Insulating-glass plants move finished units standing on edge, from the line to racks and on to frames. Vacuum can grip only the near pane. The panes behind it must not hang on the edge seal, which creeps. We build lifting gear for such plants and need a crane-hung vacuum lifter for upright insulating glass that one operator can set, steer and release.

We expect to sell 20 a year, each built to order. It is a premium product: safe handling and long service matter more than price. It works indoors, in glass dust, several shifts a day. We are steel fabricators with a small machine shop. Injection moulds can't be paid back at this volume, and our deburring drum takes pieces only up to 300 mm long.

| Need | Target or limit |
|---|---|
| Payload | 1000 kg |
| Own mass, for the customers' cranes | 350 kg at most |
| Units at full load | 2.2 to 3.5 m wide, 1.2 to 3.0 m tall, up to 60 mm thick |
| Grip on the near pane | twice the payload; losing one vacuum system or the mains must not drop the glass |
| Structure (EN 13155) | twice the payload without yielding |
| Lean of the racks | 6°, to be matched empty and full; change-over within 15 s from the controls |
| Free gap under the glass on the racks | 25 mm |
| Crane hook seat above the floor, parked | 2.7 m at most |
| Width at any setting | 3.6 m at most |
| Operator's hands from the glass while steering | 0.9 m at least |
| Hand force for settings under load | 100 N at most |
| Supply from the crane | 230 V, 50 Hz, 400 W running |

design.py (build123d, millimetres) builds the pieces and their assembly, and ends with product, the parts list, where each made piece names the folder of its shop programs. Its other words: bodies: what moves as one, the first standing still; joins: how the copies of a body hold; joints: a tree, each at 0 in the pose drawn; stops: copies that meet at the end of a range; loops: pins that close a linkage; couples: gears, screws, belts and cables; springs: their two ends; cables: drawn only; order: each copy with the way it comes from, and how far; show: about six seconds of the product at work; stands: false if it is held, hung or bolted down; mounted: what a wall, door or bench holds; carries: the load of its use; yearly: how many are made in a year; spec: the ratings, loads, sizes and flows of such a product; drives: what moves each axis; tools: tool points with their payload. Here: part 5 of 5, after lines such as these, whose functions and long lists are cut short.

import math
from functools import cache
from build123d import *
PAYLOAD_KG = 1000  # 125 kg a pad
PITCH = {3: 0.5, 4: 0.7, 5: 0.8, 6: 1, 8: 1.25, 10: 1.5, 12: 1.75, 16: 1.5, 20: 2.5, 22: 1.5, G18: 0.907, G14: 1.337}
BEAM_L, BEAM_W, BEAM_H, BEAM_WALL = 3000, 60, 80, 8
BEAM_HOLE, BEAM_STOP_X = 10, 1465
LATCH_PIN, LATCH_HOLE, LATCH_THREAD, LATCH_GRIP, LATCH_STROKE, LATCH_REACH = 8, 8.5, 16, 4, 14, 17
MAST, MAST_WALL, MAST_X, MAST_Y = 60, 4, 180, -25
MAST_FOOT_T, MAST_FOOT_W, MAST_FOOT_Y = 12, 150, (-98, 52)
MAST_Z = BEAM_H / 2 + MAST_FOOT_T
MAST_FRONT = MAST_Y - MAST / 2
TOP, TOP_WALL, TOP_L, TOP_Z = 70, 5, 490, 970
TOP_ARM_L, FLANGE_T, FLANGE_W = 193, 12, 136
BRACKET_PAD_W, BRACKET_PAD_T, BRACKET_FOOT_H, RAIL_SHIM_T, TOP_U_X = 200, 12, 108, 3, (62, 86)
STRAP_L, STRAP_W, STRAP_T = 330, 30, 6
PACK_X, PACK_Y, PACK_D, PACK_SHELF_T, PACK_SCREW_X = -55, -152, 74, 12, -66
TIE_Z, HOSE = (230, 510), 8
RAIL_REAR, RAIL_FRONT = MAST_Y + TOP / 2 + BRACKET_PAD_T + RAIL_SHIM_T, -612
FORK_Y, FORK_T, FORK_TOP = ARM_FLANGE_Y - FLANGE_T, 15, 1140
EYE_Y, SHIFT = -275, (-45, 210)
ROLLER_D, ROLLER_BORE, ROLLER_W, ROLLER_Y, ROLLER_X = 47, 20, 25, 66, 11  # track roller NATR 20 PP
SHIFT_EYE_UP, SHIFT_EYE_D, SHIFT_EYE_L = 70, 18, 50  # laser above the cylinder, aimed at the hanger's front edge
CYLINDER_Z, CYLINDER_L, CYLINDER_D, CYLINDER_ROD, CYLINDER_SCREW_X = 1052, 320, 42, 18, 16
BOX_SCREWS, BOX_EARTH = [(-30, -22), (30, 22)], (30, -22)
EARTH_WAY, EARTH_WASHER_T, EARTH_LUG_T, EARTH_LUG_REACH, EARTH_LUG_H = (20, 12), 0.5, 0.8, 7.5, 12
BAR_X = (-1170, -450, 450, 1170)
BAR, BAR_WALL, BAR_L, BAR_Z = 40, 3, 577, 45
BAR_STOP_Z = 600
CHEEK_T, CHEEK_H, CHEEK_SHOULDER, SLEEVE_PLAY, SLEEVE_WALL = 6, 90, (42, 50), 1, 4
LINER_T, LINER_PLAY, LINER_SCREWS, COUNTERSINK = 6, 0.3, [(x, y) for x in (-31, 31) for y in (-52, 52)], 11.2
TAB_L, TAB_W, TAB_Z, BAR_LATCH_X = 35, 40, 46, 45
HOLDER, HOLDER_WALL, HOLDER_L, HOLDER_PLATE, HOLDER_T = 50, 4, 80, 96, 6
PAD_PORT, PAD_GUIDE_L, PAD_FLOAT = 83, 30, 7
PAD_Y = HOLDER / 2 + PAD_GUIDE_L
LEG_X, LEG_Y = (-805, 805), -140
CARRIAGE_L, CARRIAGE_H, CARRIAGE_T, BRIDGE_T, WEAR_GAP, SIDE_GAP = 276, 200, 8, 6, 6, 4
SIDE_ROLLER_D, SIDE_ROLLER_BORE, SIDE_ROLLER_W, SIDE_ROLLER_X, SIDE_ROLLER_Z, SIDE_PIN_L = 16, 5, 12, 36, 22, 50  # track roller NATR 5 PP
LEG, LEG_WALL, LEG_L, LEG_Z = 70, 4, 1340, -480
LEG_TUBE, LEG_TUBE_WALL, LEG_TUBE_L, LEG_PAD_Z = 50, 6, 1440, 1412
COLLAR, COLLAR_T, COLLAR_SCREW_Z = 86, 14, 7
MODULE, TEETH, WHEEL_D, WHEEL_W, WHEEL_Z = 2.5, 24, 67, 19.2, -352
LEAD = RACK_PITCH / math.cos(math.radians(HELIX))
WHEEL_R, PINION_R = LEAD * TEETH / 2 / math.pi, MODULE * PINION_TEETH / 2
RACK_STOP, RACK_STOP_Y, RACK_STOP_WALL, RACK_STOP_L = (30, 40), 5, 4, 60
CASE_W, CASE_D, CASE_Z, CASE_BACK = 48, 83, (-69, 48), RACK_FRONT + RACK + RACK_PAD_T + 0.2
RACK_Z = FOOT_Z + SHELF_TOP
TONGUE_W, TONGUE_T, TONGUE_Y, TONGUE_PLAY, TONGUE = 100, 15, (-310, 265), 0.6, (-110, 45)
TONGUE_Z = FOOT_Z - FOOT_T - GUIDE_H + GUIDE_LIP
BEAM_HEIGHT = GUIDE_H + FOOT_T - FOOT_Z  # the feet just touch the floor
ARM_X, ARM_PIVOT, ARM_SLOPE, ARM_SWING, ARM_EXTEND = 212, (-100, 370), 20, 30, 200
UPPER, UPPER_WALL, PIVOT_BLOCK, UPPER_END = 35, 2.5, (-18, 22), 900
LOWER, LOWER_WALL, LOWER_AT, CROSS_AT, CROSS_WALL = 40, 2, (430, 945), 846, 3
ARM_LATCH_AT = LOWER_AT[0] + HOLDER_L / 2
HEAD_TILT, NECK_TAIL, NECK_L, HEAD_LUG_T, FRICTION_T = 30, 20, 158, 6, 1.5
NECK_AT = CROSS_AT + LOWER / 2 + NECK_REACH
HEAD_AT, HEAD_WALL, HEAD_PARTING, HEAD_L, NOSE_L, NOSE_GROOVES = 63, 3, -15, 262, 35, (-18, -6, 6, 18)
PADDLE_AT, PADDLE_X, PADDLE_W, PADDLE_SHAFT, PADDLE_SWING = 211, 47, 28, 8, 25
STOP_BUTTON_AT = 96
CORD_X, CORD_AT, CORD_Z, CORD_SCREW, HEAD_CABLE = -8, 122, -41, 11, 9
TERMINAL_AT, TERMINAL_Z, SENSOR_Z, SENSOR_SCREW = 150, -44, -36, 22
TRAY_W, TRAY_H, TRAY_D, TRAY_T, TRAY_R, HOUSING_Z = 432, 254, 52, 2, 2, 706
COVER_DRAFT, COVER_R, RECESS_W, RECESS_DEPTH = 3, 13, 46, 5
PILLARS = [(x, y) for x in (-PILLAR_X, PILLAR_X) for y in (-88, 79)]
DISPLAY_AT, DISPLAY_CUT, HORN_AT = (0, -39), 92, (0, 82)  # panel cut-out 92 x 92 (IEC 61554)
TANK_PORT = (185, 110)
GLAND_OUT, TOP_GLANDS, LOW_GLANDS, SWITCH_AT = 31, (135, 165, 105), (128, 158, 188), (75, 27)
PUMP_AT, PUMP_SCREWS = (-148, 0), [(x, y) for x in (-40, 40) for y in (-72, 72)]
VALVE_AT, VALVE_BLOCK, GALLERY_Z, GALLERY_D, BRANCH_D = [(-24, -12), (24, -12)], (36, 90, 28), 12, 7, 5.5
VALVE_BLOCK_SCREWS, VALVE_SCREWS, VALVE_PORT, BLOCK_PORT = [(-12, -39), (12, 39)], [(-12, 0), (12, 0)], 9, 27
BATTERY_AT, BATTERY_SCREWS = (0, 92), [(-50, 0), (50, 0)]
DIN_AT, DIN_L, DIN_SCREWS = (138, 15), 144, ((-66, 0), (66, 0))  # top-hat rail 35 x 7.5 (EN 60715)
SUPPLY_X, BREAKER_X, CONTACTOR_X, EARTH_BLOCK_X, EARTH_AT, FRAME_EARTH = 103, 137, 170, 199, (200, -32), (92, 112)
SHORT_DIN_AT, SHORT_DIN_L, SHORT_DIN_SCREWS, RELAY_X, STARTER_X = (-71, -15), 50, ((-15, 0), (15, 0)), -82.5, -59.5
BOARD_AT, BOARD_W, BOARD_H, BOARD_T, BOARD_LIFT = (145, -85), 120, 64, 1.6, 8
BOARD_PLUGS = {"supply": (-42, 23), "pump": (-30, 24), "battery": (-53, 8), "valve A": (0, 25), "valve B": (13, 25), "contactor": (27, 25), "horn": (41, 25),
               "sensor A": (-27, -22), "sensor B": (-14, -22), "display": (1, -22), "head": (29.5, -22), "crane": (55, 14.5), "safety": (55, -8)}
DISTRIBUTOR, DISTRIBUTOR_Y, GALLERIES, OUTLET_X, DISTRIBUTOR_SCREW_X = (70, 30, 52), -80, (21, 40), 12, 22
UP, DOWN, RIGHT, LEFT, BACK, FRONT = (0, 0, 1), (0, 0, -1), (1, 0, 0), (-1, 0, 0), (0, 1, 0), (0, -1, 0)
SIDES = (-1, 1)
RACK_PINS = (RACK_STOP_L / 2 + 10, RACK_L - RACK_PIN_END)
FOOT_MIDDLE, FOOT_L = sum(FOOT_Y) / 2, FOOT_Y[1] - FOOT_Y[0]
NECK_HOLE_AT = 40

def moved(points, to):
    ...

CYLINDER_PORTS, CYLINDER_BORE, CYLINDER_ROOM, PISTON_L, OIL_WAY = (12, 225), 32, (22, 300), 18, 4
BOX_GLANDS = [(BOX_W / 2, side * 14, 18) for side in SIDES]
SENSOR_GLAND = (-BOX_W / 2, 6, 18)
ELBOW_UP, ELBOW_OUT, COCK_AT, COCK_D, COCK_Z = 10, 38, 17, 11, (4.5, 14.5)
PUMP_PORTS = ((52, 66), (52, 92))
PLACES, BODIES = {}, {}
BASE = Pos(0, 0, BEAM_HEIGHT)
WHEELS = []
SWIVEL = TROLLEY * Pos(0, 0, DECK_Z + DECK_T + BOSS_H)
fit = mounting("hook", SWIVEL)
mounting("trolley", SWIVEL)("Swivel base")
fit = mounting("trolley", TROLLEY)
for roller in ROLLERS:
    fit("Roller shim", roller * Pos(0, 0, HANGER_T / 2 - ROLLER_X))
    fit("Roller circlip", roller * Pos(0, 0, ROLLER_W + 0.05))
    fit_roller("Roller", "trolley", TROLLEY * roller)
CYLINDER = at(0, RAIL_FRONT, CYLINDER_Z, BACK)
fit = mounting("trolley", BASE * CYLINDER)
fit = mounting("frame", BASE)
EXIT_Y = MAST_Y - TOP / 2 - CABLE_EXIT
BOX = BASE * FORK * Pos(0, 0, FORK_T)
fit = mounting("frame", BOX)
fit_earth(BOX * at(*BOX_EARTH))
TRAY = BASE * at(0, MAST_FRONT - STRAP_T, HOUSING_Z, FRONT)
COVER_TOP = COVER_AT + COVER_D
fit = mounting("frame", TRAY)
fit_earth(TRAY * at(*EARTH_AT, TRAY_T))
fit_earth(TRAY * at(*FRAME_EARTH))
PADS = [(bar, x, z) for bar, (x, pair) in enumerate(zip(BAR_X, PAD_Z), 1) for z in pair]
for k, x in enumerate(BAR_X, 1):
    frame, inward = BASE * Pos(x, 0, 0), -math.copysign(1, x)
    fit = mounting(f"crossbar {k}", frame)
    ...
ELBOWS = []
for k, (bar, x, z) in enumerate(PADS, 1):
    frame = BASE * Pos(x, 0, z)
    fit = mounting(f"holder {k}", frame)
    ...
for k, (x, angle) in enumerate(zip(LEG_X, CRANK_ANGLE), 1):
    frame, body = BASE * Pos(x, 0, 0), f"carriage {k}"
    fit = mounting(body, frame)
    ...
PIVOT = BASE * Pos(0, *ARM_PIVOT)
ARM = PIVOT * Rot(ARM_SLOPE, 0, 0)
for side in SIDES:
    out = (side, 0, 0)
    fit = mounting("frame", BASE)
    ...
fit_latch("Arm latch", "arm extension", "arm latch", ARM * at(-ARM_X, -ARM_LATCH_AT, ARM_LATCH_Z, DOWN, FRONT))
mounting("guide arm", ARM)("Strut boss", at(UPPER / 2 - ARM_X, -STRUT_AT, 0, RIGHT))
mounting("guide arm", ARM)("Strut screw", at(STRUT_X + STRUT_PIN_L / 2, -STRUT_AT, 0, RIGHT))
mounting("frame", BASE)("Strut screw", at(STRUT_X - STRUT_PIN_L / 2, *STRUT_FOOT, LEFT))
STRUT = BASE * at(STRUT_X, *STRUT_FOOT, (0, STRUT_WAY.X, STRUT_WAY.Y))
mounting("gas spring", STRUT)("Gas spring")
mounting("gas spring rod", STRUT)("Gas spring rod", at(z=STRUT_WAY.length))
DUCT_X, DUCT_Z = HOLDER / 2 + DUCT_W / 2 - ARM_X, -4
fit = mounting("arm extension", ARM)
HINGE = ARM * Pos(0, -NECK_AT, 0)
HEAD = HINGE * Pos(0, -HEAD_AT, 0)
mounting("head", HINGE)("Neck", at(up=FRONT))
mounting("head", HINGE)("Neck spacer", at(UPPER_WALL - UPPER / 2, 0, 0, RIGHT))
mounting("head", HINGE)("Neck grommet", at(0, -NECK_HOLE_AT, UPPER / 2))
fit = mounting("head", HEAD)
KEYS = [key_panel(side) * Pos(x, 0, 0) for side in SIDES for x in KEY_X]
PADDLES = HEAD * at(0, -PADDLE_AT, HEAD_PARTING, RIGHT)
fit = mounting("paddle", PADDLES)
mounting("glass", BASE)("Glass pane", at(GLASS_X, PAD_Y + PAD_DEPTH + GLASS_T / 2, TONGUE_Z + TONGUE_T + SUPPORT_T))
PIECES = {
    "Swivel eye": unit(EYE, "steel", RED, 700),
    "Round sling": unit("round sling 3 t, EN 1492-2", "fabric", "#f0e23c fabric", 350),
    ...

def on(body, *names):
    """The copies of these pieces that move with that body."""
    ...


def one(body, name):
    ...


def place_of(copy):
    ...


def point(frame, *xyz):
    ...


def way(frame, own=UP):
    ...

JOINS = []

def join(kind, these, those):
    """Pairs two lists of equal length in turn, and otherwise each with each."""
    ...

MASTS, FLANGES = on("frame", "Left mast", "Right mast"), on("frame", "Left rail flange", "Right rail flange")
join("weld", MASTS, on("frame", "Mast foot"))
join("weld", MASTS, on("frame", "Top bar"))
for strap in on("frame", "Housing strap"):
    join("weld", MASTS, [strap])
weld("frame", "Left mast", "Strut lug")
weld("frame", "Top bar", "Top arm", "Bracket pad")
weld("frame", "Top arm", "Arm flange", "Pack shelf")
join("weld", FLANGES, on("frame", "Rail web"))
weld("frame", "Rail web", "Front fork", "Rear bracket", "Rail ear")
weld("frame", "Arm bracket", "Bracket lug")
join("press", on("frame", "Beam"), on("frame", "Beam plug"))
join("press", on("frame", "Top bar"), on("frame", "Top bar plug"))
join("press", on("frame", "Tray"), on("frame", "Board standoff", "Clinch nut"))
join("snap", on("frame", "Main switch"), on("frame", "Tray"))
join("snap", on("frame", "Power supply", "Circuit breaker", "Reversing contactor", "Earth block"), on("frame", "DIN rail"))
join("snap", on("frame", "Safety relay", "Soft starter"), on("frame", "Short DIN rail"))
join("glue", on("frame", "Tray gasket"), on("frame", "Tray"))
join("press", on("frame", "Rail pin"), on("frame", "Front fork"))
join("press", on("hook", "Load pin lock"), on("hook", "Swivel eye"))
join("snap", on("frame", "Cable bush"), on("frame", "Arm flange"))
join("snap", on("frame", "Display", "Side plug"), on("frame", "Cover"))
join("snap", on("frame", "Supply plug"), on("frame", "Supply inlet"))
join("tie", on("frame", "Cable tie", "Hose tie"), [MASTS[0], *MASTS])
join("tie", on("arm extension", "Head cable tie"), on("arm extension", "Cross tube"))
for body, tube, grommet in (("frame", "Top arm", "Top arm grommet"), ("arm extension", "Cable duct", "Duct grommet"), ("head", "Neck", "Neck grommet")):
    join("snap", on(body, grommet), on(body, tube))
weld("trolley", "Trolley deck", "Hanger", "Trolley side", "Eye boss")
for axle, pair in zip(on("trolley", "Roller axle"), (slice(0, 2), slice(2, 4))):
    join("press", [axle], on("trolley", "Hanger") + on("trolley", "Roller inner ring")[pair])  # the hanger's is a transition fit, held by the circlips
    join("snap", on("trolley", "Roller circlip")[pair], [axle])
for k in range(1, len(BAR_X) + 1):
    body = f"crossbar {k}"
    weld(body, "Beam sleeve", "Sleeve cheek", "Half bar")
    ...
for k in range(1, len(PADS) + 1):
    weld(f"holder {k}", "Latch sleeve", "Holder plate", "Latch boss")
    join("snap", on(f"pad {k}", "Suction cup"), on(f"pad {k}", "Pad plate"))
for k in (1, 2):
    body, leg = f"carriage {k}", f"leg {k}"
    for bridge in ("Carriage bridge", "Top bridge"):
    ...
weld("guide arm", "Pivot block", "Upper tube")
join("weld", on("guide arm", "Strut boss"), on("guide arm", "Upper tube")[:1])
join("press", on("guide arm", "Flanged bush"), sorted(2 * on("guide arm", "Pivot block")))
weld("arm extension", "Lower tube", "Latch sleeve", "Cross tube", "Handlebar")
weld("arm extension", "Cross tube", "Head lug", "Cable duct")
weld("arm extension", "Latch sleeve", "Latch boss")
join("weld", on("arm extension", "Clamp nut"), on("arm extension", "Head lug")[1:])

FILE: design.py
join("weld", on("arm extension", "Cable duct"), on("arm extension", "Latch sleeve")[:1])
join("press", on("arm extension", "Arm plug"), on("arm extension", "Lower tube"))
join("press", on("arm extension", "Handlebar grip"), on("arm extension", "Handlebar"))
join("snap", on("head", "Head key"), on("head", "Upper shell"))
join("press", on("paddle", "Paddle pin"), on("paddle", "Paddle shaft"))
join("clamp", on("paddle", "Paddle sensor hub"), on("paddle", "Paddle shaft"))


# ---------------------------------------------------------------- joints

JOINTS, STOPS, COUPLES, SPRINGS = [], [], [], []


def joint(name, kind, parent, body, frame, own, travel=None, ends=(), **words):
    """Adds a joint along the frame's own direction; ends are the pairs that meet at the ends of its travel."""
    JOINTS.append({"name": name, "type": kind, "on": parent, "moves": body, "at": point(frame), "axis": way(frame, own), **({"range": list(travel)} if travel else {}), **words})
    STOPS.extend({"joint": name, "at": end, "between": pair} for end, pair in zip(travel or (), ends) if pair)


def latched(name, parent, body, latch, latch_body, index, frame, own, travel, ends):
    """A slide that a spring latch holds in one of its index holes."""
    pin = one(latch_body, latch + " pin")
    joint(name, "slide", parent, body, frame, own, travel, ends, after={latch_body: LATCH_STROKE}, holds_by=[pin, index])
    joint(latch_body, "slide", body, latch_body, place_of(pin), UP, (0, LATCH_STROKE), holds_by=[one(body, latch), pin])


joint("swivel", "hinge", "hook", "trolley", SWIVEL, UP)  # the eye has no stop, but the spiral cables allow only about half a turn each way
joint("shift", "slide", "trolley", "frame", BASE * CYLINDER, DOWN, SHIFT, (["Trolley side-1", "Stop block-1"], ["Hanger-1", "Rear bracket-1"]))
for k, (name, body) in enumerate(WHEELS, 1):
    tyre, on_rail = one(f"roller {k}", name + " outer ring"), body == "trolley"
    joint(f"roller {k}", "hinge", body, f"roller {k}", place_of(tyre) * Pos(0, 0, (SIDE_ROLLER_W if name == "Side roller" else ROLLER_W) / 2), UP)
    if name != "Side roller":  # these idle whenever glass twists the carriage onto its pads
        COUPLES.append({"follows": f"roller {k}", "drive": "shift" if on_rail else body, "between": [tyre, FLANGES[(k - 1) % 2] if on_rail else "Beam-1"], "friction": True})
BAR_HALF, TAB_END = BAR / 2 + CHEEK_T + LINER_T, BAR / 2 + CHEEK_T + TAB_L
OUTER_GAP = BAR_X[3] - TAB_END - LEG_X[1] - CARRIAGE_L / 2
INNER_GAP = LEG_X[1] - CARRIAGE_L / 2 - BAR_X[2] - BAR_HALF
for k, x in enumerate(BAR_X, 1):  # these slides count outward
    body, right = f"crossbar {k}", x > 0
    tab, liner, bridge = one(body, "Latch tab"), on(body, "Sleeve liner")[right], f"Top bridge-{1 + right}"
    if abs(x) > LEG_X[1]:
        travel, ends = (-OUTER_GAP, BEAM_STOP_X - 6.5 - BAR_HALF - abs(x)), ([tab, bridge], [liner, on("frame", "Beam stop screw")[right]])
    else:
        travel, ends = (MAST_X + MAST_FOOT_W / 2 + TAB_END - abs(x), INNER_GAP), ([tab, on("frame", "Mast foot")[right]], [liner, f"Carriage front-{1 + right}"])
    latched(body, "frame", body, "Bar latch", f"bar latch {k}", "Beam-1", BASE * Pos(x, 0, 0), RIGHT if right else LEFT, travel, ends)
for k, (bar, x, z) in enumerate(PADS, 1):  # these count away from the beam
    body, parent, sleeve = f"holder {k}", f"crossbar {bar}", one(f"holder {k}", "Latch sleeve")
    latched(body, parent, body, "Pad latch", f"pad latch {k}", on(parent, "Half bar")[z > 0], BASE * Pos(x, 0, z), UP if z > 0 else DOWN,
            (CHEEK_H + HOLDER_L / 2 - abs(z), BAR_STOP_Z - 5 - HOLDER_L / 2 - abs(z)), ([sleeve, one(parent, "Sleeve cheek")], [sleeve, on(parent, "Bar stop screw")[z > 0]]))
    pad = BASE * Pos(x, PAD_Y, z)
    joint(f"pad {k}", "slide", body, f"pad {k}", pad, BACK, (-PAD_FLOAT, 0), ([f"Pad buffer-{k}", sleeve], [one(f"pad {k}", "Pad guide"), f"Holder plate-{k}"]))
    SPRINGS.append({"copy": f"Pad spring-{k}", "from": [body, point(pad, 0, -PAD_GUIDE_L, 0)], "to": [f"pad {k}", point(pad)]})
    joint(f"cock {k}", "hinge", f"pad {k}", f"cock {k}", place_of(f"Pad cock-{k}"), UP, (0, 90), holds_by=[f"Pad elbow-{k}", f"Pad cock-{k}"])
LEG_TRAVEL = (WHEEL_Z + CASE_Z[1] + 3 - RACK_Z - RACK_PINS[1], LEG_Z - COLLAR_T - RACK_Z - RACK_STOP_L)
LIFT_A_DEGREE = math.radians(PINION_R) / TEETH
for k, (x, outer, inner) in enumerate(zip(LEG_X, ("crossbar 1", "crossbar 4"), ("crossbar 2", "crossbar 3")), 1):
    body, leg, bridge = f"carriage {k}", BASE * Pos(x, LEG_Y, 0), f"Top bridge-{k}"
    latched(body, "frame", body, "Carriage latch", f"carriage latch {k}", "Beam-1", BASE * Pos(x, 0, 0), RIGHT if x > 0 else LEFT, (-INNER_GAP, OUTER_GAP),
            ([f"Carriage front-{k}", on(inner, "Sleeve liner")[x > 0]], [bridge, one(outer, "Latch tab")]))
    joint(f"crank {k}", "hinge", body, f"crank {k}", place_of(f"Worm-{k}"), UP, [end / LIFT_A_DEGREE for end in LEG_TRAVEL], holds_by=[f"Worm-{k}", f"Jack wheel-{k}"])
    joint(f"grip {k}", "hinge", f"crank {k}", f"grip {k}", place_of(f"Crank grip-{k}"), UP)
    joint(f"wheel {k}", "hinge", body, f"wheel {k}", place_of(f"Jack wheel-{k}"), UP)
    joint(f"leg {k}", "slide", body, f"leg {k}", leg * Pos(0, 0, LEG_Z), UP, LEG_TRAVEL, ([on(f"leg {k}", "Rack pin")[1], f"Gear case-{k}"], [f"Rack stop-{k}", f"Leg collar-{k}"]))
    COUPLES.append({"follows": f"wheel {k}", "drive": f"crank {k}", "ratio": 1 / TEETH, "between": [f"Jack wheel-{k}", f"Worm-{k}"]})
    COUPLES.append({"follows": f"leg {k}", "drive": f"wheel {k}", "ratio": math.radians(PINION_R), "between": [f"Rack-{k}", f"Jack pinion-{k}"]})
    joint(f"knob {k}", "screw", f"leg {k}", f"knob {k}", place_of(f"Star knob-{k}"), UP, (0, 15 * 360), ([f"Star knob-{k}", f"Tongue-{k}"],), pitch=PITCH[10], comes_out=True)
    joint(f"tongue {k}", "slide", f"leg {k}", f"tongue {k}", leg * Pos(0, FOOT_MIDDLE, TONGUE_Z + TONGUE_T / 2), BACK, TONGUE,
          ([f"Tongue stop screw-{k}", f"Star knob-{k}"], [f"Foot grip-{k}", one(f"leg {k}", "Guide bar")]), after={f"knob {k}": 180}, holds_by=[f"Star knob-{k}", f"Tongue-{k}"])
joint("guide arm", "hinge", "frame", "guide arm", PIVOT, LEFT, (ARM_SLOPE - ARM_SWING, ARM_SLOPE + ARM_SWING), (["Upper tube-1", "Arm rest screw-1"], ["Upper tube-1", "Arm stop-1"]),
      holds_by=["Gas spring-1", "Gas spring rod-1"])  # the arm asks 540 N at its lowest, drawn in, and 1080 N at its highest, drawn out; the spring stays put from 500 to 1150
joint("gas spring", "hinge", "frame", "gas spring", STRUT, RIGHT)
joint("gas spring rod", "slide", "gas spring", "gas spring rod", STRUT, UP, (-26, 104))
LOOPS = [{"between": ["gas spring rod", "guide arm"], "at": point(place_of("Gas spring rod-1")), "axis": list(RIGHT)}]
latched("arm extension", "guide arm", "arm extension", "Arm latch", "arm latch", "Upper tube-1", ARM * Pos(0, -ARM_LATCH_AT, 0), FRONT, (0, ARM_EXTEND), 2 * [["Arm stop plug-1", "Upper tube-2"]])
joint("head tilt", "hinge", "arm extension", "head", HINGE, LEFT, (-HEAD_TILT, HEAD_TILT), 2 * [["Neck-1", "Cross tube-1"]], holds_by=["Friction washer-1", "Neck-1"])
joint("paddle", "hinge", "head", "paddle", PADDLES, UP, (-PADDLE_SWING, PADDLE_SWING), holds_by=["Paddle sensor-1", "Paddle sensor hub-1"])
joint("glass", "slide", "frame", "glass", place_of("Glass pane-1"), BACK, (0, 400), loose=True)  # the pads hold it until they are vented


# ---------------------------------------------------------------- order of assembly

def put(copies, travel, towards=None, own=UP):
    """Steps that bring copies from one side, or else each along its own direction."""
    steps = {}
    for copy in copies:
        steps.setdefault(tuple(towards or way(place_of(copy), own)), []).append(copy)
    return [{"put": these, "from": list(side), "travel": travel} for side, these in steps.items()]


def put_by(copies, lift, *then):
    """A step for copies that come round a corner: from their place a little along their own direction, then away."""
    return [{"put": copies, "path": [way(place_of(copies[0]), (0, 0, lift)), list(then)]}]


def first(copies):
    return [{"put": copies}]


def group(name, steps, travel, towards):
    return [{"group": name, "steps": steps}, {"put": ["@" + name], "from": list(towards), "travel": travel}]


def latch_step(name, body, latch_body):
    return put(on(body, name) + on(latch_body, name + " pin"), 30)


def stop_steps(body, tube):
    return put(on(body, tube + " stop screw"), 20) + put(on(body, tube + " plug"), 20)


def rings(name, body):
    """The two rings of each such track roller on that body."""
    return [[inner, inner.replace("inner", "outer")] for inner in on(body, name + " inner ring")]


def earth_steps(k):
    return [step for name in ("washer", "lug", "screw") for step in put([f"Earth {name}-{k}"], 65 if k == 1 else 20)]

def frame_steps():
    f, t = (lambda *names: on("frame", *names)), (lambda *names: on("trolley", *names))
    steps = first(f("Beam"))
    steps += group("frame", first(f("Top bar")) + put(MASTS, 20, DOWN) + put(f("Mast foot"), 20, DOWN) + put(f("Top arm"), 20) + put(f("Arm flange"), 20) + put(f("Bracket pad"), 20, BACK)
                   + put(f("Housing strap", "Strut lug"), 40, FRONT) + put(f("Pack shelf"), 20) + put(f("Top bar plug"), 20), 40, UP)
    steps += put(f("Beam U-bolt"), 130, DOWN) + put(f("Beam nut"), 30) + put(f("Top arm grommet"), 12)
    steps += group("rail", first(f("Front fork")) + put(f("Rail web"), 160, UP) + put(FLANGES, 20, UP) + put(f("Rear bracket"), 20, BACK) + put(f("Rail ear"), 100, UP), 120, UP)
    steps += put(f("Rail pin"), 30) + put(f("Rail screw"), 35) + put(f("Rail shim"), BRACKET_PAD_W + 50, RIGHT)
    for bolt in f("Top U-bolt"):  # beside the pack's shelf, and then along the bar
        aside = math.copysign(118, x := place_of(bolt).position.X) - x
        steps.append({"put": [bolt], "path": [[0, -36, 0], [aside, 0, 0], [0, -90, 0]]})
    steps += put(f("Top nut"), 20)
    trolley = first(t("Trolley deck")) + put(t("Hanger"), 20, DOWN) + put(t("Eye boss"), 20) + put(t("Trolley side"), 80, UP) + put(t("Roller shim"), 50, DOWN)
    trolley += [step for pair in rings("Roller", "trolley") for step in put(pair, 60, DOWN)] + put(t("Roller axle"), 100) + put(t("Roller circlip"), 10)
    steps += group("trolley", trolley + put(t("Slide block"), 70, DOWN) + put(t("Slide block screw"), 25), 520, FRONT)
    steps += group("cylinder", first(f("Shift cylinder") + t("Shift cylinder rod")) + put(t("Neck thrust washer"), 60), 460, FRONT)
    steps += put(t("Nut thrust washer"), 22) + put(t("Rod nut"), 22) + put(f("Cylinder plate"), 20) + put(f("Cylinder plate screw"), 30) + put(f("Shift sensor"), 25)
    steps += put(f("Stop block"), 30, UP) + put(f("Stop block screw"), 45) + put(f("Power pack"), 100, LEFT) + put(f("Pack screw"), 25)
    steps += put(f("Junction box"), 20) + put(f("Junction box screw", "Cable bush"), 65) + earth_steps(1)
    steps += put(f("Supply inlet", "Sensor gland"), 15) + put(f("Supply plug"), 15) + put(f("Junction lid"), 15) + put(f("Lid screw"), 20)
    return steps + put(f("Distributor"), 70, FRONT) + put(f("Distributor screw"), 25) + put(f("Outlet fitting", "Gallery fitting", "Gallery plug"), 10)


def crossbar_steps(k):
    body, x = f"crossbar {k}", BAR_X[k - 1]
    bar = first(on(body, "Beam sleeve")) + put(on(body, "Half bar"), 20) + put(on(body, "Sleeve cheek"), 20) + put(on(body, "Latch tab"), 20, own=RIGHT) + put(on(body, "Latch boss"), 10)
    bar += put(on(body, "Sleeve liner"), 45) + put(on(body, "Liner screw"), 15)
    steps = group(body, bar, BEAM_L / 2 + 70 - abs(x), RIGHT if x > 0 else LEFT) + latch_step("Bar latch", body, f"bar latch {k}")
    for n, (bar, _, z) in enumerate(PADS, 1):
        if bar == k:
            holder, pad = f"holder {n}", f"pad {n}"
            plate = first(on(pad, "Pad plate")) + put(on(pad, "Suction cup"), 30, BACK) + put(on(pad, "Pad buffer", "Pad screen"), 15) + put([f"Pad elbow-{n}", f"Pad cock-{n}"], 15)
            steps += group(holder, first(on(holder, "Latch sleeve")) + put(on(holder, "Holder plate", "Latch boss"), 20) + put(on(holder, "Pad spring"), 20) + group(pad, plate, 40, BACK)
                           + put(on(pad, "Pad guide"), 35) + put(on(pad, "Pad guide screw"), 45), BAR_Z + BAR_L + 180 - abs(z), UP if z > 0 else DOWN) + latch_step("Pad latch", holder, f"pad latch {n}")
    return steps + stop_steps(body, "Bar")


def leg_steps(k):
    c, g, t, w = (lambda *names, body=f"{body} {k}": on(body, *names) for body in ("carriage", "leg", "tongue", "crank"))
    steps = first(c("Carriage front")) + put(c("Carriage bridge", "Top bridge"), 20, BACK) + put(c("Carriage back"), 20) + put(c("Carriage cheek"), 20, FRONT) + put(c("Saddle"), 20, FRONT)
    steps += put(c("Latch boss", "Loop handle"), 20) + put(c("Handle screw"), 30)
    for pad in c("Side wear pad", "Wear pad"):
        steps += put_by([pad], 6, math.copysign(70, place_of(pad).position.X - LEG_X[k - 1]), 0, 0)
    for pair in rings("Top roller", f"carriage {k}"):
        steps += put(pair, 70, UP)
    for pair in rings("Side roller", f"carriage {k}"):
        steps.append({"put": pair, "path": [way(place_of(pair[0]), (0, SIDE_ROLLER_D, 0)), way(place_of(pair[0]), (0, 0, 100))]})
    steps += put(c("Top roller pin"), 95, BACK) + put(c("Side roller pin"), 55)
    steps = group(f"carriage {k}", steps, BEAM_L / 2 + 250 - LEG_X[1], RIGHT if LEG_X[k - 1] > 0 else LEFT) + latch_step("Carriage latch", f"carriage {k}", f"carriage latch {k}")
    leg = first(g("Foot plate")) + put(g("Leg tube"), 20) + put(g("Foot cheek"), 40, own=(0, 1, 0)) + put(g("Foot gusset"), 20, own=RIGHT) + put(g("Rack shelf"), 70, FRONT)
    leg += put(g("Guide bar"), 20, DOWN) + put(g("Guide screw"), 35)
    leg += group(f"tongue {k}", first(t("Tongue")) + put(t("Tongue stop screw"), 15) + put(t("Foot grip"), 40, FRONT) + put(t("Foot grip pin"), 30), 520, FRONT)
    leg += put(t("Support pad"), 15) + put(on(f"knob {k}", "Star knob"), 40)
    leg += put(g("Rack stop"), 70, FRONT) + put(g("Rack"), 70) + put(g("Rack bolt"), 35) + put(g("Rack pin"), 45) + put(c("Leg collar"), LEG_TUBE_L - 250) + put(g("Leg shim"), 10) + put(g("Leg pad"), 10)
    leg += group(f"sleeve {k}", first(c("Leg sleeve")) + put(c("Gear seat", "Sleeve lug"), 20) + put(c("Rack pad"), 10) + put(c("Leg U-bolt"), 110, FRONT), LEG_TUBE_L - 250, UP) + put(c("Collar screw", "Case dowel"), 15)
    bushes = c("Flanged bush")
    leg += group(f"gear case {k}", first(c("Gear case")) + put(bushes[:2], 80), 40, FRONT) + put(c("Short case screw"), 80) + put([f"Jack pinion-{k}"], 80) + put([f"Jack wheel-{k}"], 45)
    leg += group(f"cover {k}", first(c("Wheel cover")) + put(bushes[2:] + c("Grease nipple"), 15), 25, RIGHT) + put(c("Wheel cover screw"), 15)
    leg += [{**put(w("Worm"), 80)[0], "lead": LEAD, "at": point(place_of(f"Worm-{k}"))}] + put(c("Worm cap"), 50) + put(c("Worm cap screw"), 25) + put(c("Long case screw"), 105)
    crank = first(w("Crank hub")) + put(w("Crank arm"), 15, own=RIGHT) + put(w("Crank grip core") + [f"Crank grip-{k}"], 105, FRONT)
    leg += group(f"crank {k}", crank, 30, FRONT) + put(w("Crank washer"), 10) + put(w("Crank screw"), 20)
    return steps + group(f"leg {k}", leg, 60, FRONT) + put(c("Leg nut"), 17)


def housing_steps():
    f = lambda *names: on("frame", *names)
    tray = first(f("Tray")) + put(f("Board standoff", "Clinch nut"), 12, BACK) + put(f("Housing gland", "Main switch"), 22) + put(f("Gland nut"), 12) + put(f("Cover pillar"), 60) + put(f("Pillar screw"), 15)
    tray += put(f("Controller board"), 12) + put(f("Board screw"), 10) + put(f("Vacuum pump", "Battery"), 60) + put(f("Pump screw"), 12) + earth_steps(2)
    for k in (1, 2):
        block = first([f"Valve block-{k}"]) + put([f"{name}-{k}" for name in ("Solenoid valve", "Block fitting", "Vacuum transducer", "Check valve", "Vacuum filter")], 12)
        tray += group(f"valve block {k}", block + put(f("Valve screw")[2 * k - 2:2 * k], 25), 60, FRONT)
    tray += put(f("Valve block screw"), 35) + put(f("DIN rail", "Short DIN rail"), 20) + put(f("DIN rail screw"), 12)
    tray += put(f("Power supply", "Circuit breaker", "Reversing contactor", "Earth block", "Safety relay", "Soft starter"), 30) + put(f("Tray gasket"), 10)
    cover = first(f("Cover")) + put(f("Display", "Display screen"), 45) + put(f("Horn"), 40) + put(f("Horn nut"), 35) + put(f("Side plug"), 10)
    cover += put(f("Panel bar"), 20) + put(f("Cover screw")[len(PILLARS):], 15)
    steps = group("tray", tray, 40, FRONT) + put(f("Tray screw", "Tank fitting"), 25) + earth_steps(3)
    return steps + group("cover", cover, 190, FRONT) + put(f("Cover screw")[:len(PILLARS)], 15)


def arm_steps():
    f, a, e, h, p = (lambda *names, body=body: on(body, *names) for body in ("frame", "guide arm", "arm extension", "head", "paddle"))
    steps, back, above = [], way(ARM, BACK), way(ARM)
    for k in (1, 2):
        steps += group(f"bracket {k}", first([f"Arm bracket-{k}"]) + put([f"Bracket lug-{k}"], 20, FRONT), 30, FRONT)
    steps += put(f("Mast U-bolt"), 95, BACK) + put(f("Bracket nut"), 20)
    arm = first(e("Cross tube")) + put(e("Lower tube"), 80, way(ARM, DOWN)) + put(e("Latch sleeve"), 100, back) + put(e("Cable duct"), 40, above) + put(e("Head lug"), 20, way(ARM, FRONT))
    arm += put(e("Latch boss", "Clamp nut"), 15) + put(e("Handlebar"), 55, own=RIGHT) + put(e("Handlebar grip"), 125) + put(e("Arm plug", "Duct grommet"), 20)
    for k in (1, 2):
        tube = first([f"Upper tube-{k}"]) + put([f"Pivot block-{k}"], 20, back) + put(a("Strut boss")[k - 1:], 20) + put(a("Flanged bush")[2 * k - 2:2 * k], 15)
        arm += group(f"upper tube {k}", tube, UPPER_END - LOWER_AT[0] + 20, back)
    arm += latch_step("Arm latch", "arm extension", "arm latch") + put(e("Arm stop plug"), 20)
    steps += group("guide arm", arm, 120, way(ARM, FRONT)) + put(f("Pivot screw"), 65) + put(f("Pivot nut"), 10) + put(f("Arm stop", "Arm rest screw"), 20) + put(f("Arm stop screw"), 30)
    steps += put(["Gas spring-1", "Gas spring rod-1"], 60, way(STRUT, FRONT)) + put(f("Strut screw") + a("Strut screw"), 25)
    paddles = first(p("Paddle shaft")) + put(h("Paddle sensor") + p("Paddle sensor hub"), 110, RIGHT) + put(p("Paddle")[:1], 50, LEFT) + put(p("Paddle")[1:], 50, RIGHT)
    paddles += put(p("Paddle pin"), 50)
    for grip, dowel, side in zip(h("Left grip", "Right grip"), h("Grip dowel"), (LEFT, RIGHT)):
        paddles += group(dowel.lower(), first([grip]) + put([dowel], 20, own=DOWN), 60, side)
    upper = first(h("Upper shell")) + put(h("Head key"), 20) + put(h("Emergency stop", "Emergency stop mushroom"), 40) + put(h("Stop button nut"), 40)
    head = first(h("Lower shell")) + put(h("Head terminal strip", "Head nose"), 50, above) + group("paddles", paddles, 70, above)
    head += group("neck", first(h("Neck")) + put(h("Neck grommet"), 10) + put(h("Neck spacer"), 35, back) + put(h("Neck nut plate"), 70, way(ARM, FRONT)), 30, above)
    head += put(h("Neck washer"), 30) + put(h("Neck screw"), 45) + put(h("Cord clamp"), 40) + put(h("Sensor screw"), 40) + group("upper shell", upper, 60, above) + put(h("Shell screw"), 60)
    return steps + group("head", head, 50, way(ARM, FRONT)) + put(e("Friction washer"), 45, above) + put(e("Clamp lever"), 70)


# Steel screws without a lock nut go in with medium thread lock, but for those that pass the cover, the board or an earth lug.
ORDER = (frame_steps() + housing_steps() + arm_steps() + crossbar_steps(2) + crossbar_steps(3) + leg_steps(1) + leg_steps(2) + crossbar_steps(1) + crossbar_steps(4)
         + stop_steps("frame", "Beam") + put(["Swivel base-1", "Swivel eye-1"], 35)
         + put(["Round sling-1"], 80) + put(["Load pin-1"], 65) + put(["Load pin lock-1"], 40)
         + [{"put": on("frame", "Cable tie", "Hose tie") + ["Head cable tie-1"], "in_place": "tied"}] + put(["Glass pane-1"], 100, BACK))


# ---------------------------------------------------------------- cables and hoses

CABLES = []
BLUE, PALE, RUBBER, EARTH = "#2f8fe0 plastic", "#d8dade plastic", "black rubber", "#9ac43c plastic"


def run(body, frame, radius, *corners):
    """Points along straights that are joined by arcs."""
    corners = [(frame * Pos(c)).position for c in corners]
    ways = [(b - a).normalized() for a, b in zip(corners, corners[1:])]
    stations = [(corners[0], ways[0])]
    for corner, a, b in zip(corners[1:], ways, ways[1:]):
        back = radius * math.tan(math.radians(a.get_angle(b)) / 2)
        stations += [(corner - a * back, a), (corner + b * back, b)]
    stations.append((corners[-1], ways[-1]))
    return [[body, [round(v, 2) for v in p], [round(v, 4) for v in d]] for k, (p, d) in enumerate(stations) if k == 0 or (p - stations[k - 1][0]).length > 2]


def spiral(bodies, frame, radius, pitch, leads, ways, *centre):
    """A coiled line about a curve; it runs uncoiled for its two leads. The first half goes with one body, the rest with the other."""
    line = Edge.make_spline([(frame * Pos(c)).position for c in centre], [way(frame, w) for w in ways], scale=False)
    count, across, fine = 4 * round(line.length / pitch * 1.25) * 4, (line % 0).cross(Vector(0.3, 0.5, 0.8)), []
    for k in range(count + 1):
        s, heading = line.length * k / count, line % (k / count)
        across = (across - heading * across.dot(heading)).normalized()
        grown = min(max(min(s - leads[0], line.length - leads[1] - s) / pitch, 0), 1)
        fine.append(line @ (k / count) + across.rotate(Axis((0, 0, 0), heading), 360 * s / pitch) * (radius * grown * grown * (3 - 2 * grown)))
    return [[bodies[k > count / 2], [round(v, 2) for v in fine[k]], [round(v, 4) for v in (fine[min(k + 1, count)] - fine[max(k - 1, 0)]).normalized()]] for k in range(0, count + 1, 4)]


def cable(d, finish, *parts):
    CABLES.append({"d": d, "finish": finish, "through": [station for part in parts for station in part]})


def inside(d, finish, *corners):
    """A line within the housing."""
    cable(d, finish, run("frame", TRAY, 3.3 * d, *corners))


def plug(name, out=BOARD_LIFT + BOARD_T):
    return (*moved([BOARD_PLUGS[name]], BOARD_AT)[0], out)


# Spiral supply and crane control cables
for (x, y, z), d, radius, pitch, centre in zip(BOX_GLANDS, (10, 6), (38, 18), (95, 42), (134, 82)):
    gland = point(BOX, x, y, z)
    low, depth = gland[2] - BEAM_HEIGHT, gland[1]
    cable(d, RUBBER, spiral(("hook", "frame"), BASE, radius, pitch, (10, 260), (DOWN, LEFT), (centre, EYE_Y, 1640), (centre, EYE_Y, 1300), (centre + 10, depth, 1120), (145, depth, low + 30), (100, depth, low)))
    cable(d, RUBBER, run("frame", BOX, 0, (x - 8, y, z), (-34, y, z)))  # from the plug's inlet to the terminals
# The shift's laser; from the box its signal goes on to the board in the crane's control line
eye_up, eye_out = CYLINDER_Z + SHIFT_EYE_UP - TOP_Z, FORK_Y - FORK_T - RAIL_FRONT + FLANGE_T + SHIFT_EYE_L
cable(4, "black plastic", run("frame", BOX, 20, (0, eye_up, eye_out), (0, eye_up, eye_out + 36), (-120, eye_up, eye_out + 36), (-120, *SENSOR_GLAND[1:]), (-48, *SENSOR_GLAND[1:])))
# Mains from the junction box through the top arm to main switch, breaker and supply
GLAND_Y = MAST_FRONT - STRAP_T - GLAND_OUT
SWITCH_BACK = (TRAY_W / 2 - 17.1, *SWITCH_AT)
cable(7, RUBBER, run("frame", BOX, 0, (-34, 0, 16), (-26, 0, 16))[:1], run("frame", BASE, 24, (0, FORK_Y - 8, TOP_Z + 3.3), (0, EXIT_Y, TOP_Z + 3.3), (70, EXIT_Y, TOP_Z + 3.3), (TOP_GLANDS[1], GLAND_Y, 905), (TOP_GLANDS[1], GLAND_Y, 850)),
      run("frame", TRAY, 24, (TOP_GLANDS[1], 110, GLAND_OUT), (TOP_GLANDS[1], SWITCH_AT[0], GLAND_OUT), SWITCH_BACK))
inside(5, "brown plastic", SWITCH_BACK, (176, SWITCH_AT[0], SWITCH_AT[1]), (BREAKER_X, 84, 46), (BREAKER_X, 84, 86), (BREAKER_X, 48, 86), (BREAKER_X, 48, 62))
inside(5, "brown plastic", (BREAKER_X, -18, 62), (BREAKER_X, -18, 100), (BREAKER_X + 2, -40, 146), (SUPPLY_X + 4, -40, 146), (SUPPLY_X + 4, -40, 120))
# Earth: to the rail in the junction box, and from the earth block to tray, power supply and masts, one lead to each terminal.
# Between box and block it is the mains cable's third core, and is drawn only where it leaves the sheath


def lug(screw, out):
    return (screw[0], screw[1] - EARTH_LUG_REACH, out)


def earth_terminal(x, y):
    return [(EARTH_BLOCK_X + 2.5 * x, DIN_AT[1] + 22 * y, out) for out in (TRAY_T + 29, 47)]


LUG_TOP = EARTH_WASHER_T + EARTH_LUG_H
cable(3, EARTH, run("frame", BOX, 9.9, (-34, -10, 14), (-24, -12, 15), (0, BOX_EARTH[1] - 4, 25), lug(BOX_EARTH, 25), lug(BOX_EARTH, LUG_TOP)))
inside(3, EARTH, *earth_terminal(1, 1), (200, 96, 47), (TOP_GLANDS[1], 96, GLAND_OUT), (TOP_GLANDS[1], 116, GLAND_OUT))
inside(3, EARTH, *earth_terminal(1, -1), lug(EARTH_AT, 47), lug(EARTH_AT, TRAY_T + LUG_TOP))
inside(3, EARTH, earth_terminal(-1, -1)[0], (EARTH_BLOCK_X - 2.5, DIN_AT[1] - 22, 90), (170, -66, 131), (SUPPLY_X + 18, -66, 131), (SUPPLY_X + 18, -44, 131), (SUPPLY_X + 18, -44, 120))
inside(3, EARTH, *earth_terminal(-1, 1), (194, 90, 47), lug(FRAME_EARTH, 47), lug(FRAME_EARTH, LUG_TOP))
# The crane's control line runs beside it to the board
cable(6, RUBBER, run("frame", BOX, 0, (-34, 8, 16), (-26, 8, 16))[:1], run("frame", BASE, 24, (0, FORK_Y - 8, TOP_Z - 3.7), (0, EXIT_Y, TOP_Z - 3.7), (62, EXIT_Y, TOP_Z - 3.7), (TOP_GLANDS[2], GLAND_Y, 905), (TOP_GLANDS[2], GLAND_Y, 850)),
      run("frame", TRAY, 20, (TOP_GLANDS[2], 122, GLAND_OUT), (TOP_GLANDS[2], 100, GLAND_OUT), (150, 104, 62), (200, 80, 62), plug("crane", 62), plug("crane")))
# 24 V to the board, and through soft starter and contactor to the power pack
inside(5, "red plastic", (SUPPLY_X - 14, -40, 120), (SUPPLY_X - 14, -40, 142), (SUPPLY_X - 14, -78, 142), plug("supply", 60), plug("supply"))
inside(6, "red plastic", (SUPPLY_X + 12, 70, 120), (SUPPLY_X + 12, 70, 168), (STARTER_X, 28, 168), (STARTER_X, 28, 100))
inside(6, "red plastic", (STARTER_X, 14, 100), (STARTER_X, 14, 148), (CONTACTOR_X - 10, 42, 148), (CONTACTOR_X - 10, 42, 62))
inside(6, "yellow plastic", plug("safety"), plug("safety", 112), (110, -74, 146), (RELAY_X, -51, 146), (RELAY_X, -51, 100))
cable(7, RUBBER, run("frame", TRAY, 23, (CONTACTOR_X + 10, 42, 62), (CONTACTOR_X + 10, 42, 92), (TOP_GLANDS[0] + 22, 88, 92), (TOP_GLANDS[0], 88, GLAND_OUT), (TOP_GLANDS[0], 140, GLAND_OUT)),
      run("frame", BASE, 24, (TOP_GLANDS[0], GLAND_Y, 865), (TOP_GLANDS[0], GLAND_Y, 935), (60, -90, 1025), (PACK_X + 24, -90, 1025)))
inside(4, "grey plastic", plug("contactor"), plug("contactor", 84), (CONTACTOR_X, -12, 84), (CONTACTOR_X, -12, 62))
inside(4, "red plastic", plug("battery"), plug("battery", 44), (54, -62, 76), (50, 40, 76), (30, BATTERY_AT[1], 80), (30, BATTERY_AT[1], 58))
# Pump, valves, transducers, display and horn
inside(5, "grey plastic", plug("pump"), plug("pump", 130), (PUMP_AT[0], -42, 130), (PUMP_AT[0], -42, TRAY_T + 96))
for (x, y), name, out in zip(VALVE_AT, "AB", (116, 108)):
    inside(4, "grey plastic", plug("valve " + name), plug("valve " + name, out), (x, -60, out), (x, y, out), (x, y, TRAY_T + VALVE_BLOCK[2] + 52))
    inside(4, "grey plastic", plug("sensor " + name), plug("sensor " + name, out - 16), (70, -68, out - 16), (x, y - BLOCK_PORT, out - 16), (x, y - BLOCK_PORT, TRAY_T + VALVE_BLOCK[2] + 42))
inside(4, "grey plastic", plug("display"), plug("display", 124), (30, -66, 150), (30, -66, COVER_TOP - 36))
inside(4, "grey plastic", plug("horn"), plug("horn", 112), (120, -64, 158), (20, 40, 158), (*HORN_AT, 158), (*HORN_AT, COVER_TOP - RECESS_DEPTH - 32))
# Head cable: down the right mast, in a loop with a spiral wrap to the duct, and through the neck
HEAD_LOOP = ((0, 0), (FRONT, (0, -1, 1)), (150, -140, -8), (120, -260, -20), (60, -310, -130), (-50, -310, -190), (-145, -315, -135), (DUCT_X, -358, -45))
HEAD_BEND_Y, HEAD_BEND_OUT = -60, 110  # its wide turn in the housing, from the plug to the gland
ON_CROSS, IN_CLAMP = (LOWER + HEAD_CABLE) / 2 + 0.3, CORD_Z + HEAD_CABLE / 2 + 0.1
cable(HEAD_CABLE, "#a4a8b0 plastic", run("frame", TRAY, 29, plug("head"), plug("head", HEAD_BEND_OUT), (LOW_GLANDS[0], HEAD_BEND_Y, HEAD_BEND_OUT), (LOW_GLANDS[0], HEAD_BEND_Y, GLAND_OUT), (LOW_GLANDS[0], -200, GLAND_OUT)),
      run("frame", BASE, 60, (LOW_GLANDS[0], GLAND_Y, 480), (LOW_GLANDS[0], GLAND_Y, 370), (150, -170, 335)),
      spiral(("guide arm", "arm extension"), ARM, 0, 110, *HEAD_LOOP),
      run("arm extension", ARM, 30, (DUCT_X, -385, -18), (DUCT_X, -415, 12), (DUCT_X, -740, 12), (DUCT_X, -795, ON_CROSS), (DUCT_X, -CROSS_AT, ON_CROSS), (-62, -CROSS_AT, ON_CROSS),
          (0, -CROSS_AT - 14, 48), (0, -NECK_AT - 4, 48)),
      run("head", HINGE, 29, (0, -NECK_HOLE_AT + 10, 26), (0, -NECK_HOLE_AT - 16, 0), (0, -HEAD_AT - 76, 0), (CORD_X, -HEAD_AT - 92, IN_CLAMP), (CORD_X, -HEAD_AT - TERMINAL_AT + 6, IN_CLAMP)))
cable(4, "black plastic", spiral(("guide arm", "arm extension"), ARM, 6.5, 12, *HEAD_LOOP))
cable(4, "black plastic", spiral(2 * ("arm extension",), ARM, 6.5, 12, (0, 0), (FRONT, FRONT), (DUCT_X, -440, 12), (DUCT_X, -730, 12)))
TERMINAL_TOP = TERMINAL_Z + 12
for key, x in zip(KEYS, (-19, -15, -11, 11, 15, 19)):
    under = point(key, 0, 0, -13)
    cable(2, "grey plastic", run("head", HEAD, 6.5, under, point(key, 0, 0, -21), (math.copysign(48, x), -TERMINAL_AT + 8, -22), (x, -TERMINAL_AT, -20), (x, -TERMINAL_AT, TERMINAL_TOP)))
for x in (1, 5):  # a twin lead for each contact
    cable(3, "yellow plastic", run("head", HEAD, 9.5, (x, -STOP_BUTTON_AT - 7.4, -4), (x, -TERMINAL_AT, -4), (x, -TERMINAL_AT, TERMINAL_TOP)))
cable(3, "grey plastic", run("head", HEAD, 9.5, (-3, -PADDLE_AT + 16, -14), (-3, -TERMINAL_AT, -14), (-3, -TERMINAL_AT, TERMINAL_TOP)))
# Hydraulic hoses from the pack to the cylinder
for z, x, y, hang in zip(CYLINDER_PORTS, (23, 17), (-12, 12), (968, 985)):
    port = RAIL_FRONT + z
    cable(6, RUBBER, run("frame", BASE, 19, (PACK_X + PACK_D / 2 - 2, PACK_Y + y, 1024), (x, PACK_Y + y, 1024), (x, FORK_Y - 65, 1024), (x, port + 42 + 90 * (z < 100), hang), (0, port, hang), (0, port, CYLINDER_Z - 31)))
# Vacuum: pump to check valves, blocks to the tanks, filters to the distributors
for (x, y), side, (port_y, port_z), gland, z in zip(VALVE_AT, SIDES, PUMP_PORTS, LOW_GLANDS[1:], GALLERIES):
    stem, top = TRAY_T + GALLERY_Z + 22, y + VALVE_BLOCK[1] / 2 + 19
    inside(HOSE, PALE, (PUMP_AT[0] + 56, port_y, TRAY_T + port_z), (x, top, TRAY_T + port_z), (x, top, stem))
    inside(HOSE, PALE, (x, y + BLOCK_PORT, TRAY_T + VALVE_BLOCK[2] + 19), (x, y + BLOCK_PORT, 116), (x, 102, 116), (side * TANK_PORT[0], TANK_PORT[1], 104), (side * TANK_PORT[0], TANK_PORT[1], 19 - STRAP_T))
    lane, tied = MAST_Y + 5 * side, MAST_X + MAST / 2 + HOSE / 2 + 0.2
    low, end, level = y - VALVE_BLOCK[1] / 2 - 27, MAST_X + DISTRIBUTOR[0] / 2 + 19, MAST_Z + z
    cable(HOSE, PALE, run("frame", TRAY, 26, (x, low, stem), (x, low, 90 - 6 * side), (64, -72, 90 - 6 * side), (gland, -76, 90 - 6 * side), (gland, -76, GLAND_OUT), (gland, -150, GLAND_OUT)),
          run("frame", BASE, 26, (gland, GLAND_Y, 550), (gland, GLAND_Y, 520), (236, -72, 505), (236, lane, 480), (236, lane, 305), (tied, lane, 262), (tied, lane, 208), (end + 44, DISTRIBUTOR_Y + 4, 150), (end + 44, DISTRIBUTOR_Y + 4, level), (end, DISTRIBUTOR_Y + 4, level)))
    inner = MAST_X - DISTRIBUTOR[0] / 2 - 19
    cable(HOSE, PALE, run("frame", BASE, 40, (inner, DISTRIBUTOR_Y + 4, level), (inner - 25, DISTRIBUTOR_Y + 4, level), (45, -14 + 5 * side, 46), (-45, -14 + 5 * side, 46), (25 - inner, DISTRIBUTOR_Y + 4, level), (-inner, DISTRIBUTOR_Y + 4, level)))
# Spiral hoses to the pads; the two circuits alternate, so that each is spread over the glass
OUTER_COIL, INNER_COIL = (15, 72), (19, 35)  # radius, pitch; each hose has the turns to reach its pad's farthest setting

HOSE_WAYS = {(True, 465): [(215, -152, 80), (285, -125, 85), (450, -75, 98), (640, -30, 155), (810, 0, 195), (1020, 22, 265)],
             (True, -265): [(215, -160, 80), (285, -130, 20), (450, -78, -55), (590, -10, -118), (810, -5, -138), (990, 8, -112), (1062, 36, -100)],
             (True, -465): [(215, -160, 65), (285, -130, 10), (450, -78, -70), (620, -20, -160), (810, 0, -230), (1010, 18, -275)],
             (False, 215): [(178, -152, 108), (235, -130, 138), (290, -60, 118), (322, 2, 72), (354, 38, 62)],
             (False, -265): [(165, -152, 55), (205, -135, -5), (270, -85, -66), (328, -5, -92)]}
for k, ((bar, x, z), elbow) in enumerate(zip(PADS, ELBOWS), 1):
    side, outer = math.copysign(1, x), abs(x) > LEG_X[1]
    circuit = (outer + (z > 0) + (x > 0)) % 2
    outlet = (side * (MAST_X + (OUTLET_X if outer else -OUTLET_X)), DISTRIBUTOR_Y - DISTRIBUTOR[1] / 2 - 19, MAST_Z + GALLERIES[circuit])
    mouth = point(BASE.inverse() * elbow, ELBOW_OUT, 0, ELBOW_UP)
    cable(HOSE, BLUE, spiral(("frame", f"pad {k}"), BASE, *(OUTER_COIL if outer else INNER_COIL), (45, 45), (FRONT, UP if z > 0 else DOWN), outlet, *[(side * a, b, c) for a, b, c in HOSE_WAYS[outer, z]], mouth))

PULLED = ["bar latch 1", "bar latch 4", "carriage latch 1", "carriage latch 2", "pad latch 3", "pad latch 5", "arm latch"]

product = {
    "name": "Vacuum glass lifter",
    "yearly": 20,
    "pieces": PIECES,
    "bodies": BODIES,
    "joins": JOINS,
    "joints": JOINTS,
    "stops": STOPS,
    "loops": LOOPS,
    "couples": COUPLES,
    "springs": SPRINGS,
    # 32/18 cylinder: 5.5 kN on the ring side at 100 bar, 7.7 kN at the relief valve's 140; 0.7 l/min; the load-holding valves brake
    # The shift keeps the glass at the 6 degrees of lean of line and rack from empty (at 30) to full load (at 180); it hangs plumb with up to 100 kg
    "drives": [{"joint": "shift", "by": ["Shift cylinder-1", "Shift cylinder rod-1"], "rated": 5500, "peak": 7700, "speed": 15, "brake": True}],
    "tools": [{"on": "Beam-1", "at": point(BASE, 0, BEAM_W / 2, 0), "payload_kg": PAYLOAD_KG}],  # the load is spread over eight pads and two feet
    # 230 V, 3 A: crane > spiral cable > pull-apart plug > junction box > main switch > C6 breaker > power supply; rail, tray, masts and supply each have their earth.
    # 24 V, 20 A: power supply > soft starter (limit 16 A, fuse 20 A) > reversing contactor > power pack, 11 A and 15.4 A at the relief valve; power supply > board, 4.2 A.
    # 24 V on the board: fuse 6.3 A > MOSFET > vacuum pump, 3.8 A; fuse 1 A > two coils of each valve, 0.1 A, horn, charger and regulator;
    # fuse 1 A > safety relay > the contactor's two coils, 0.08 A, and through the paddle's contact the crane's two relays in the thin spiral cable.
    # 14.4 V, 1 Ah: the battery, charged with 50 mA, takes over controller, display and horn when the mains fails; the controller tries it under load before each lift,
    # and switches it off while no glass is held.
    # 5 V, 0.06 A: board regulator > controller, two vacuum transducers, display, and the paddle sensor through the 16-core head cable with the six keys.
    # Each lead has a plug that fits only its own socket, or its twin's: supply MSTB (12 A), pump VH (10 A), battery and contactor XA, transducers PH, the others XH.
    # The emergency stop's two contacts drop the safety relay, which cuts the contactor's coils, the crane's relays and the crane's main contactor until a key resets it;
    # the bistable valves keep the vacuum.
    # The paddle works the crane's relays, which lift glass only while both circuits have 65 kPa: eight pads then hold 2.3 times the load and one circuit 1.1 times,
    # and the feet carry it besides. A broken sensor lead reads as a fault; two keys together vent the pads.
    # The lift also stops once the hook bears more than the trolley's setting balances, or when laser or measuring pin falls silent; lowering stays free.
    # The laser takes 0.04 A at 24 V from the board; the pin has its own battery, and its receiver sits on the board.
    "cables": CABLES,
    "order": ORDER,
    "show": [
        {"move": {"swivel": 25, "shift": 200, "guide arm": 12}, "seconds": 1.5},
        {"move": {"swivel": 0, "shift": 0, "guide arm": 0, "knob 1": 180, "knob 2": 180}, "seconds": 1},
        {"move": {"tongue 1": -110, "tongue 2": -110}, "seconds": 0.6},
        {"move": {"glass": 400, **dict.fromkeys(PULLED, LATCH_STROKE)}, "seconds": 0.6},
        {"move": {"crossbar 1": 160, "crossbar 4": 160, "carriage 1": 80, "carriage 2": 80, "holder 3": 250, "holder 5": 250, "arm extension": 150, "guide arm": 30, "head tilt": -20,
                  "crank 1": -450 / LIFT_A_DEGREE, "crank 2": -450 / LIFT_A_DEGREE}, "seconds": 2.5},
        {"move": dict.fromkeys(PULLED, 0), "seconds": 0.3},
    ],
    "carries": [{"on": ["Support pad-1", "Support pad-2"], "newtons": 9.81 * PAYLOAD_KG}],
    "stands": False,
    "mounted": ["Round sling-1"],
    "spec": {
        "grams": 295000,
        "volts": 230,
        "watts": 400,
        "flows": [{"of": "air", "bar": 0.8, "in": point(place_of("Pad screen-1"), 0, 0, -1), "out": point(ELBOWS[0], ELBOW_OUT - 1, 0, ELBOW_UP),
                   "open": {"cock 1": 0}, "shut": {"cock 1": 90}, "bore": 2}],
    },
}
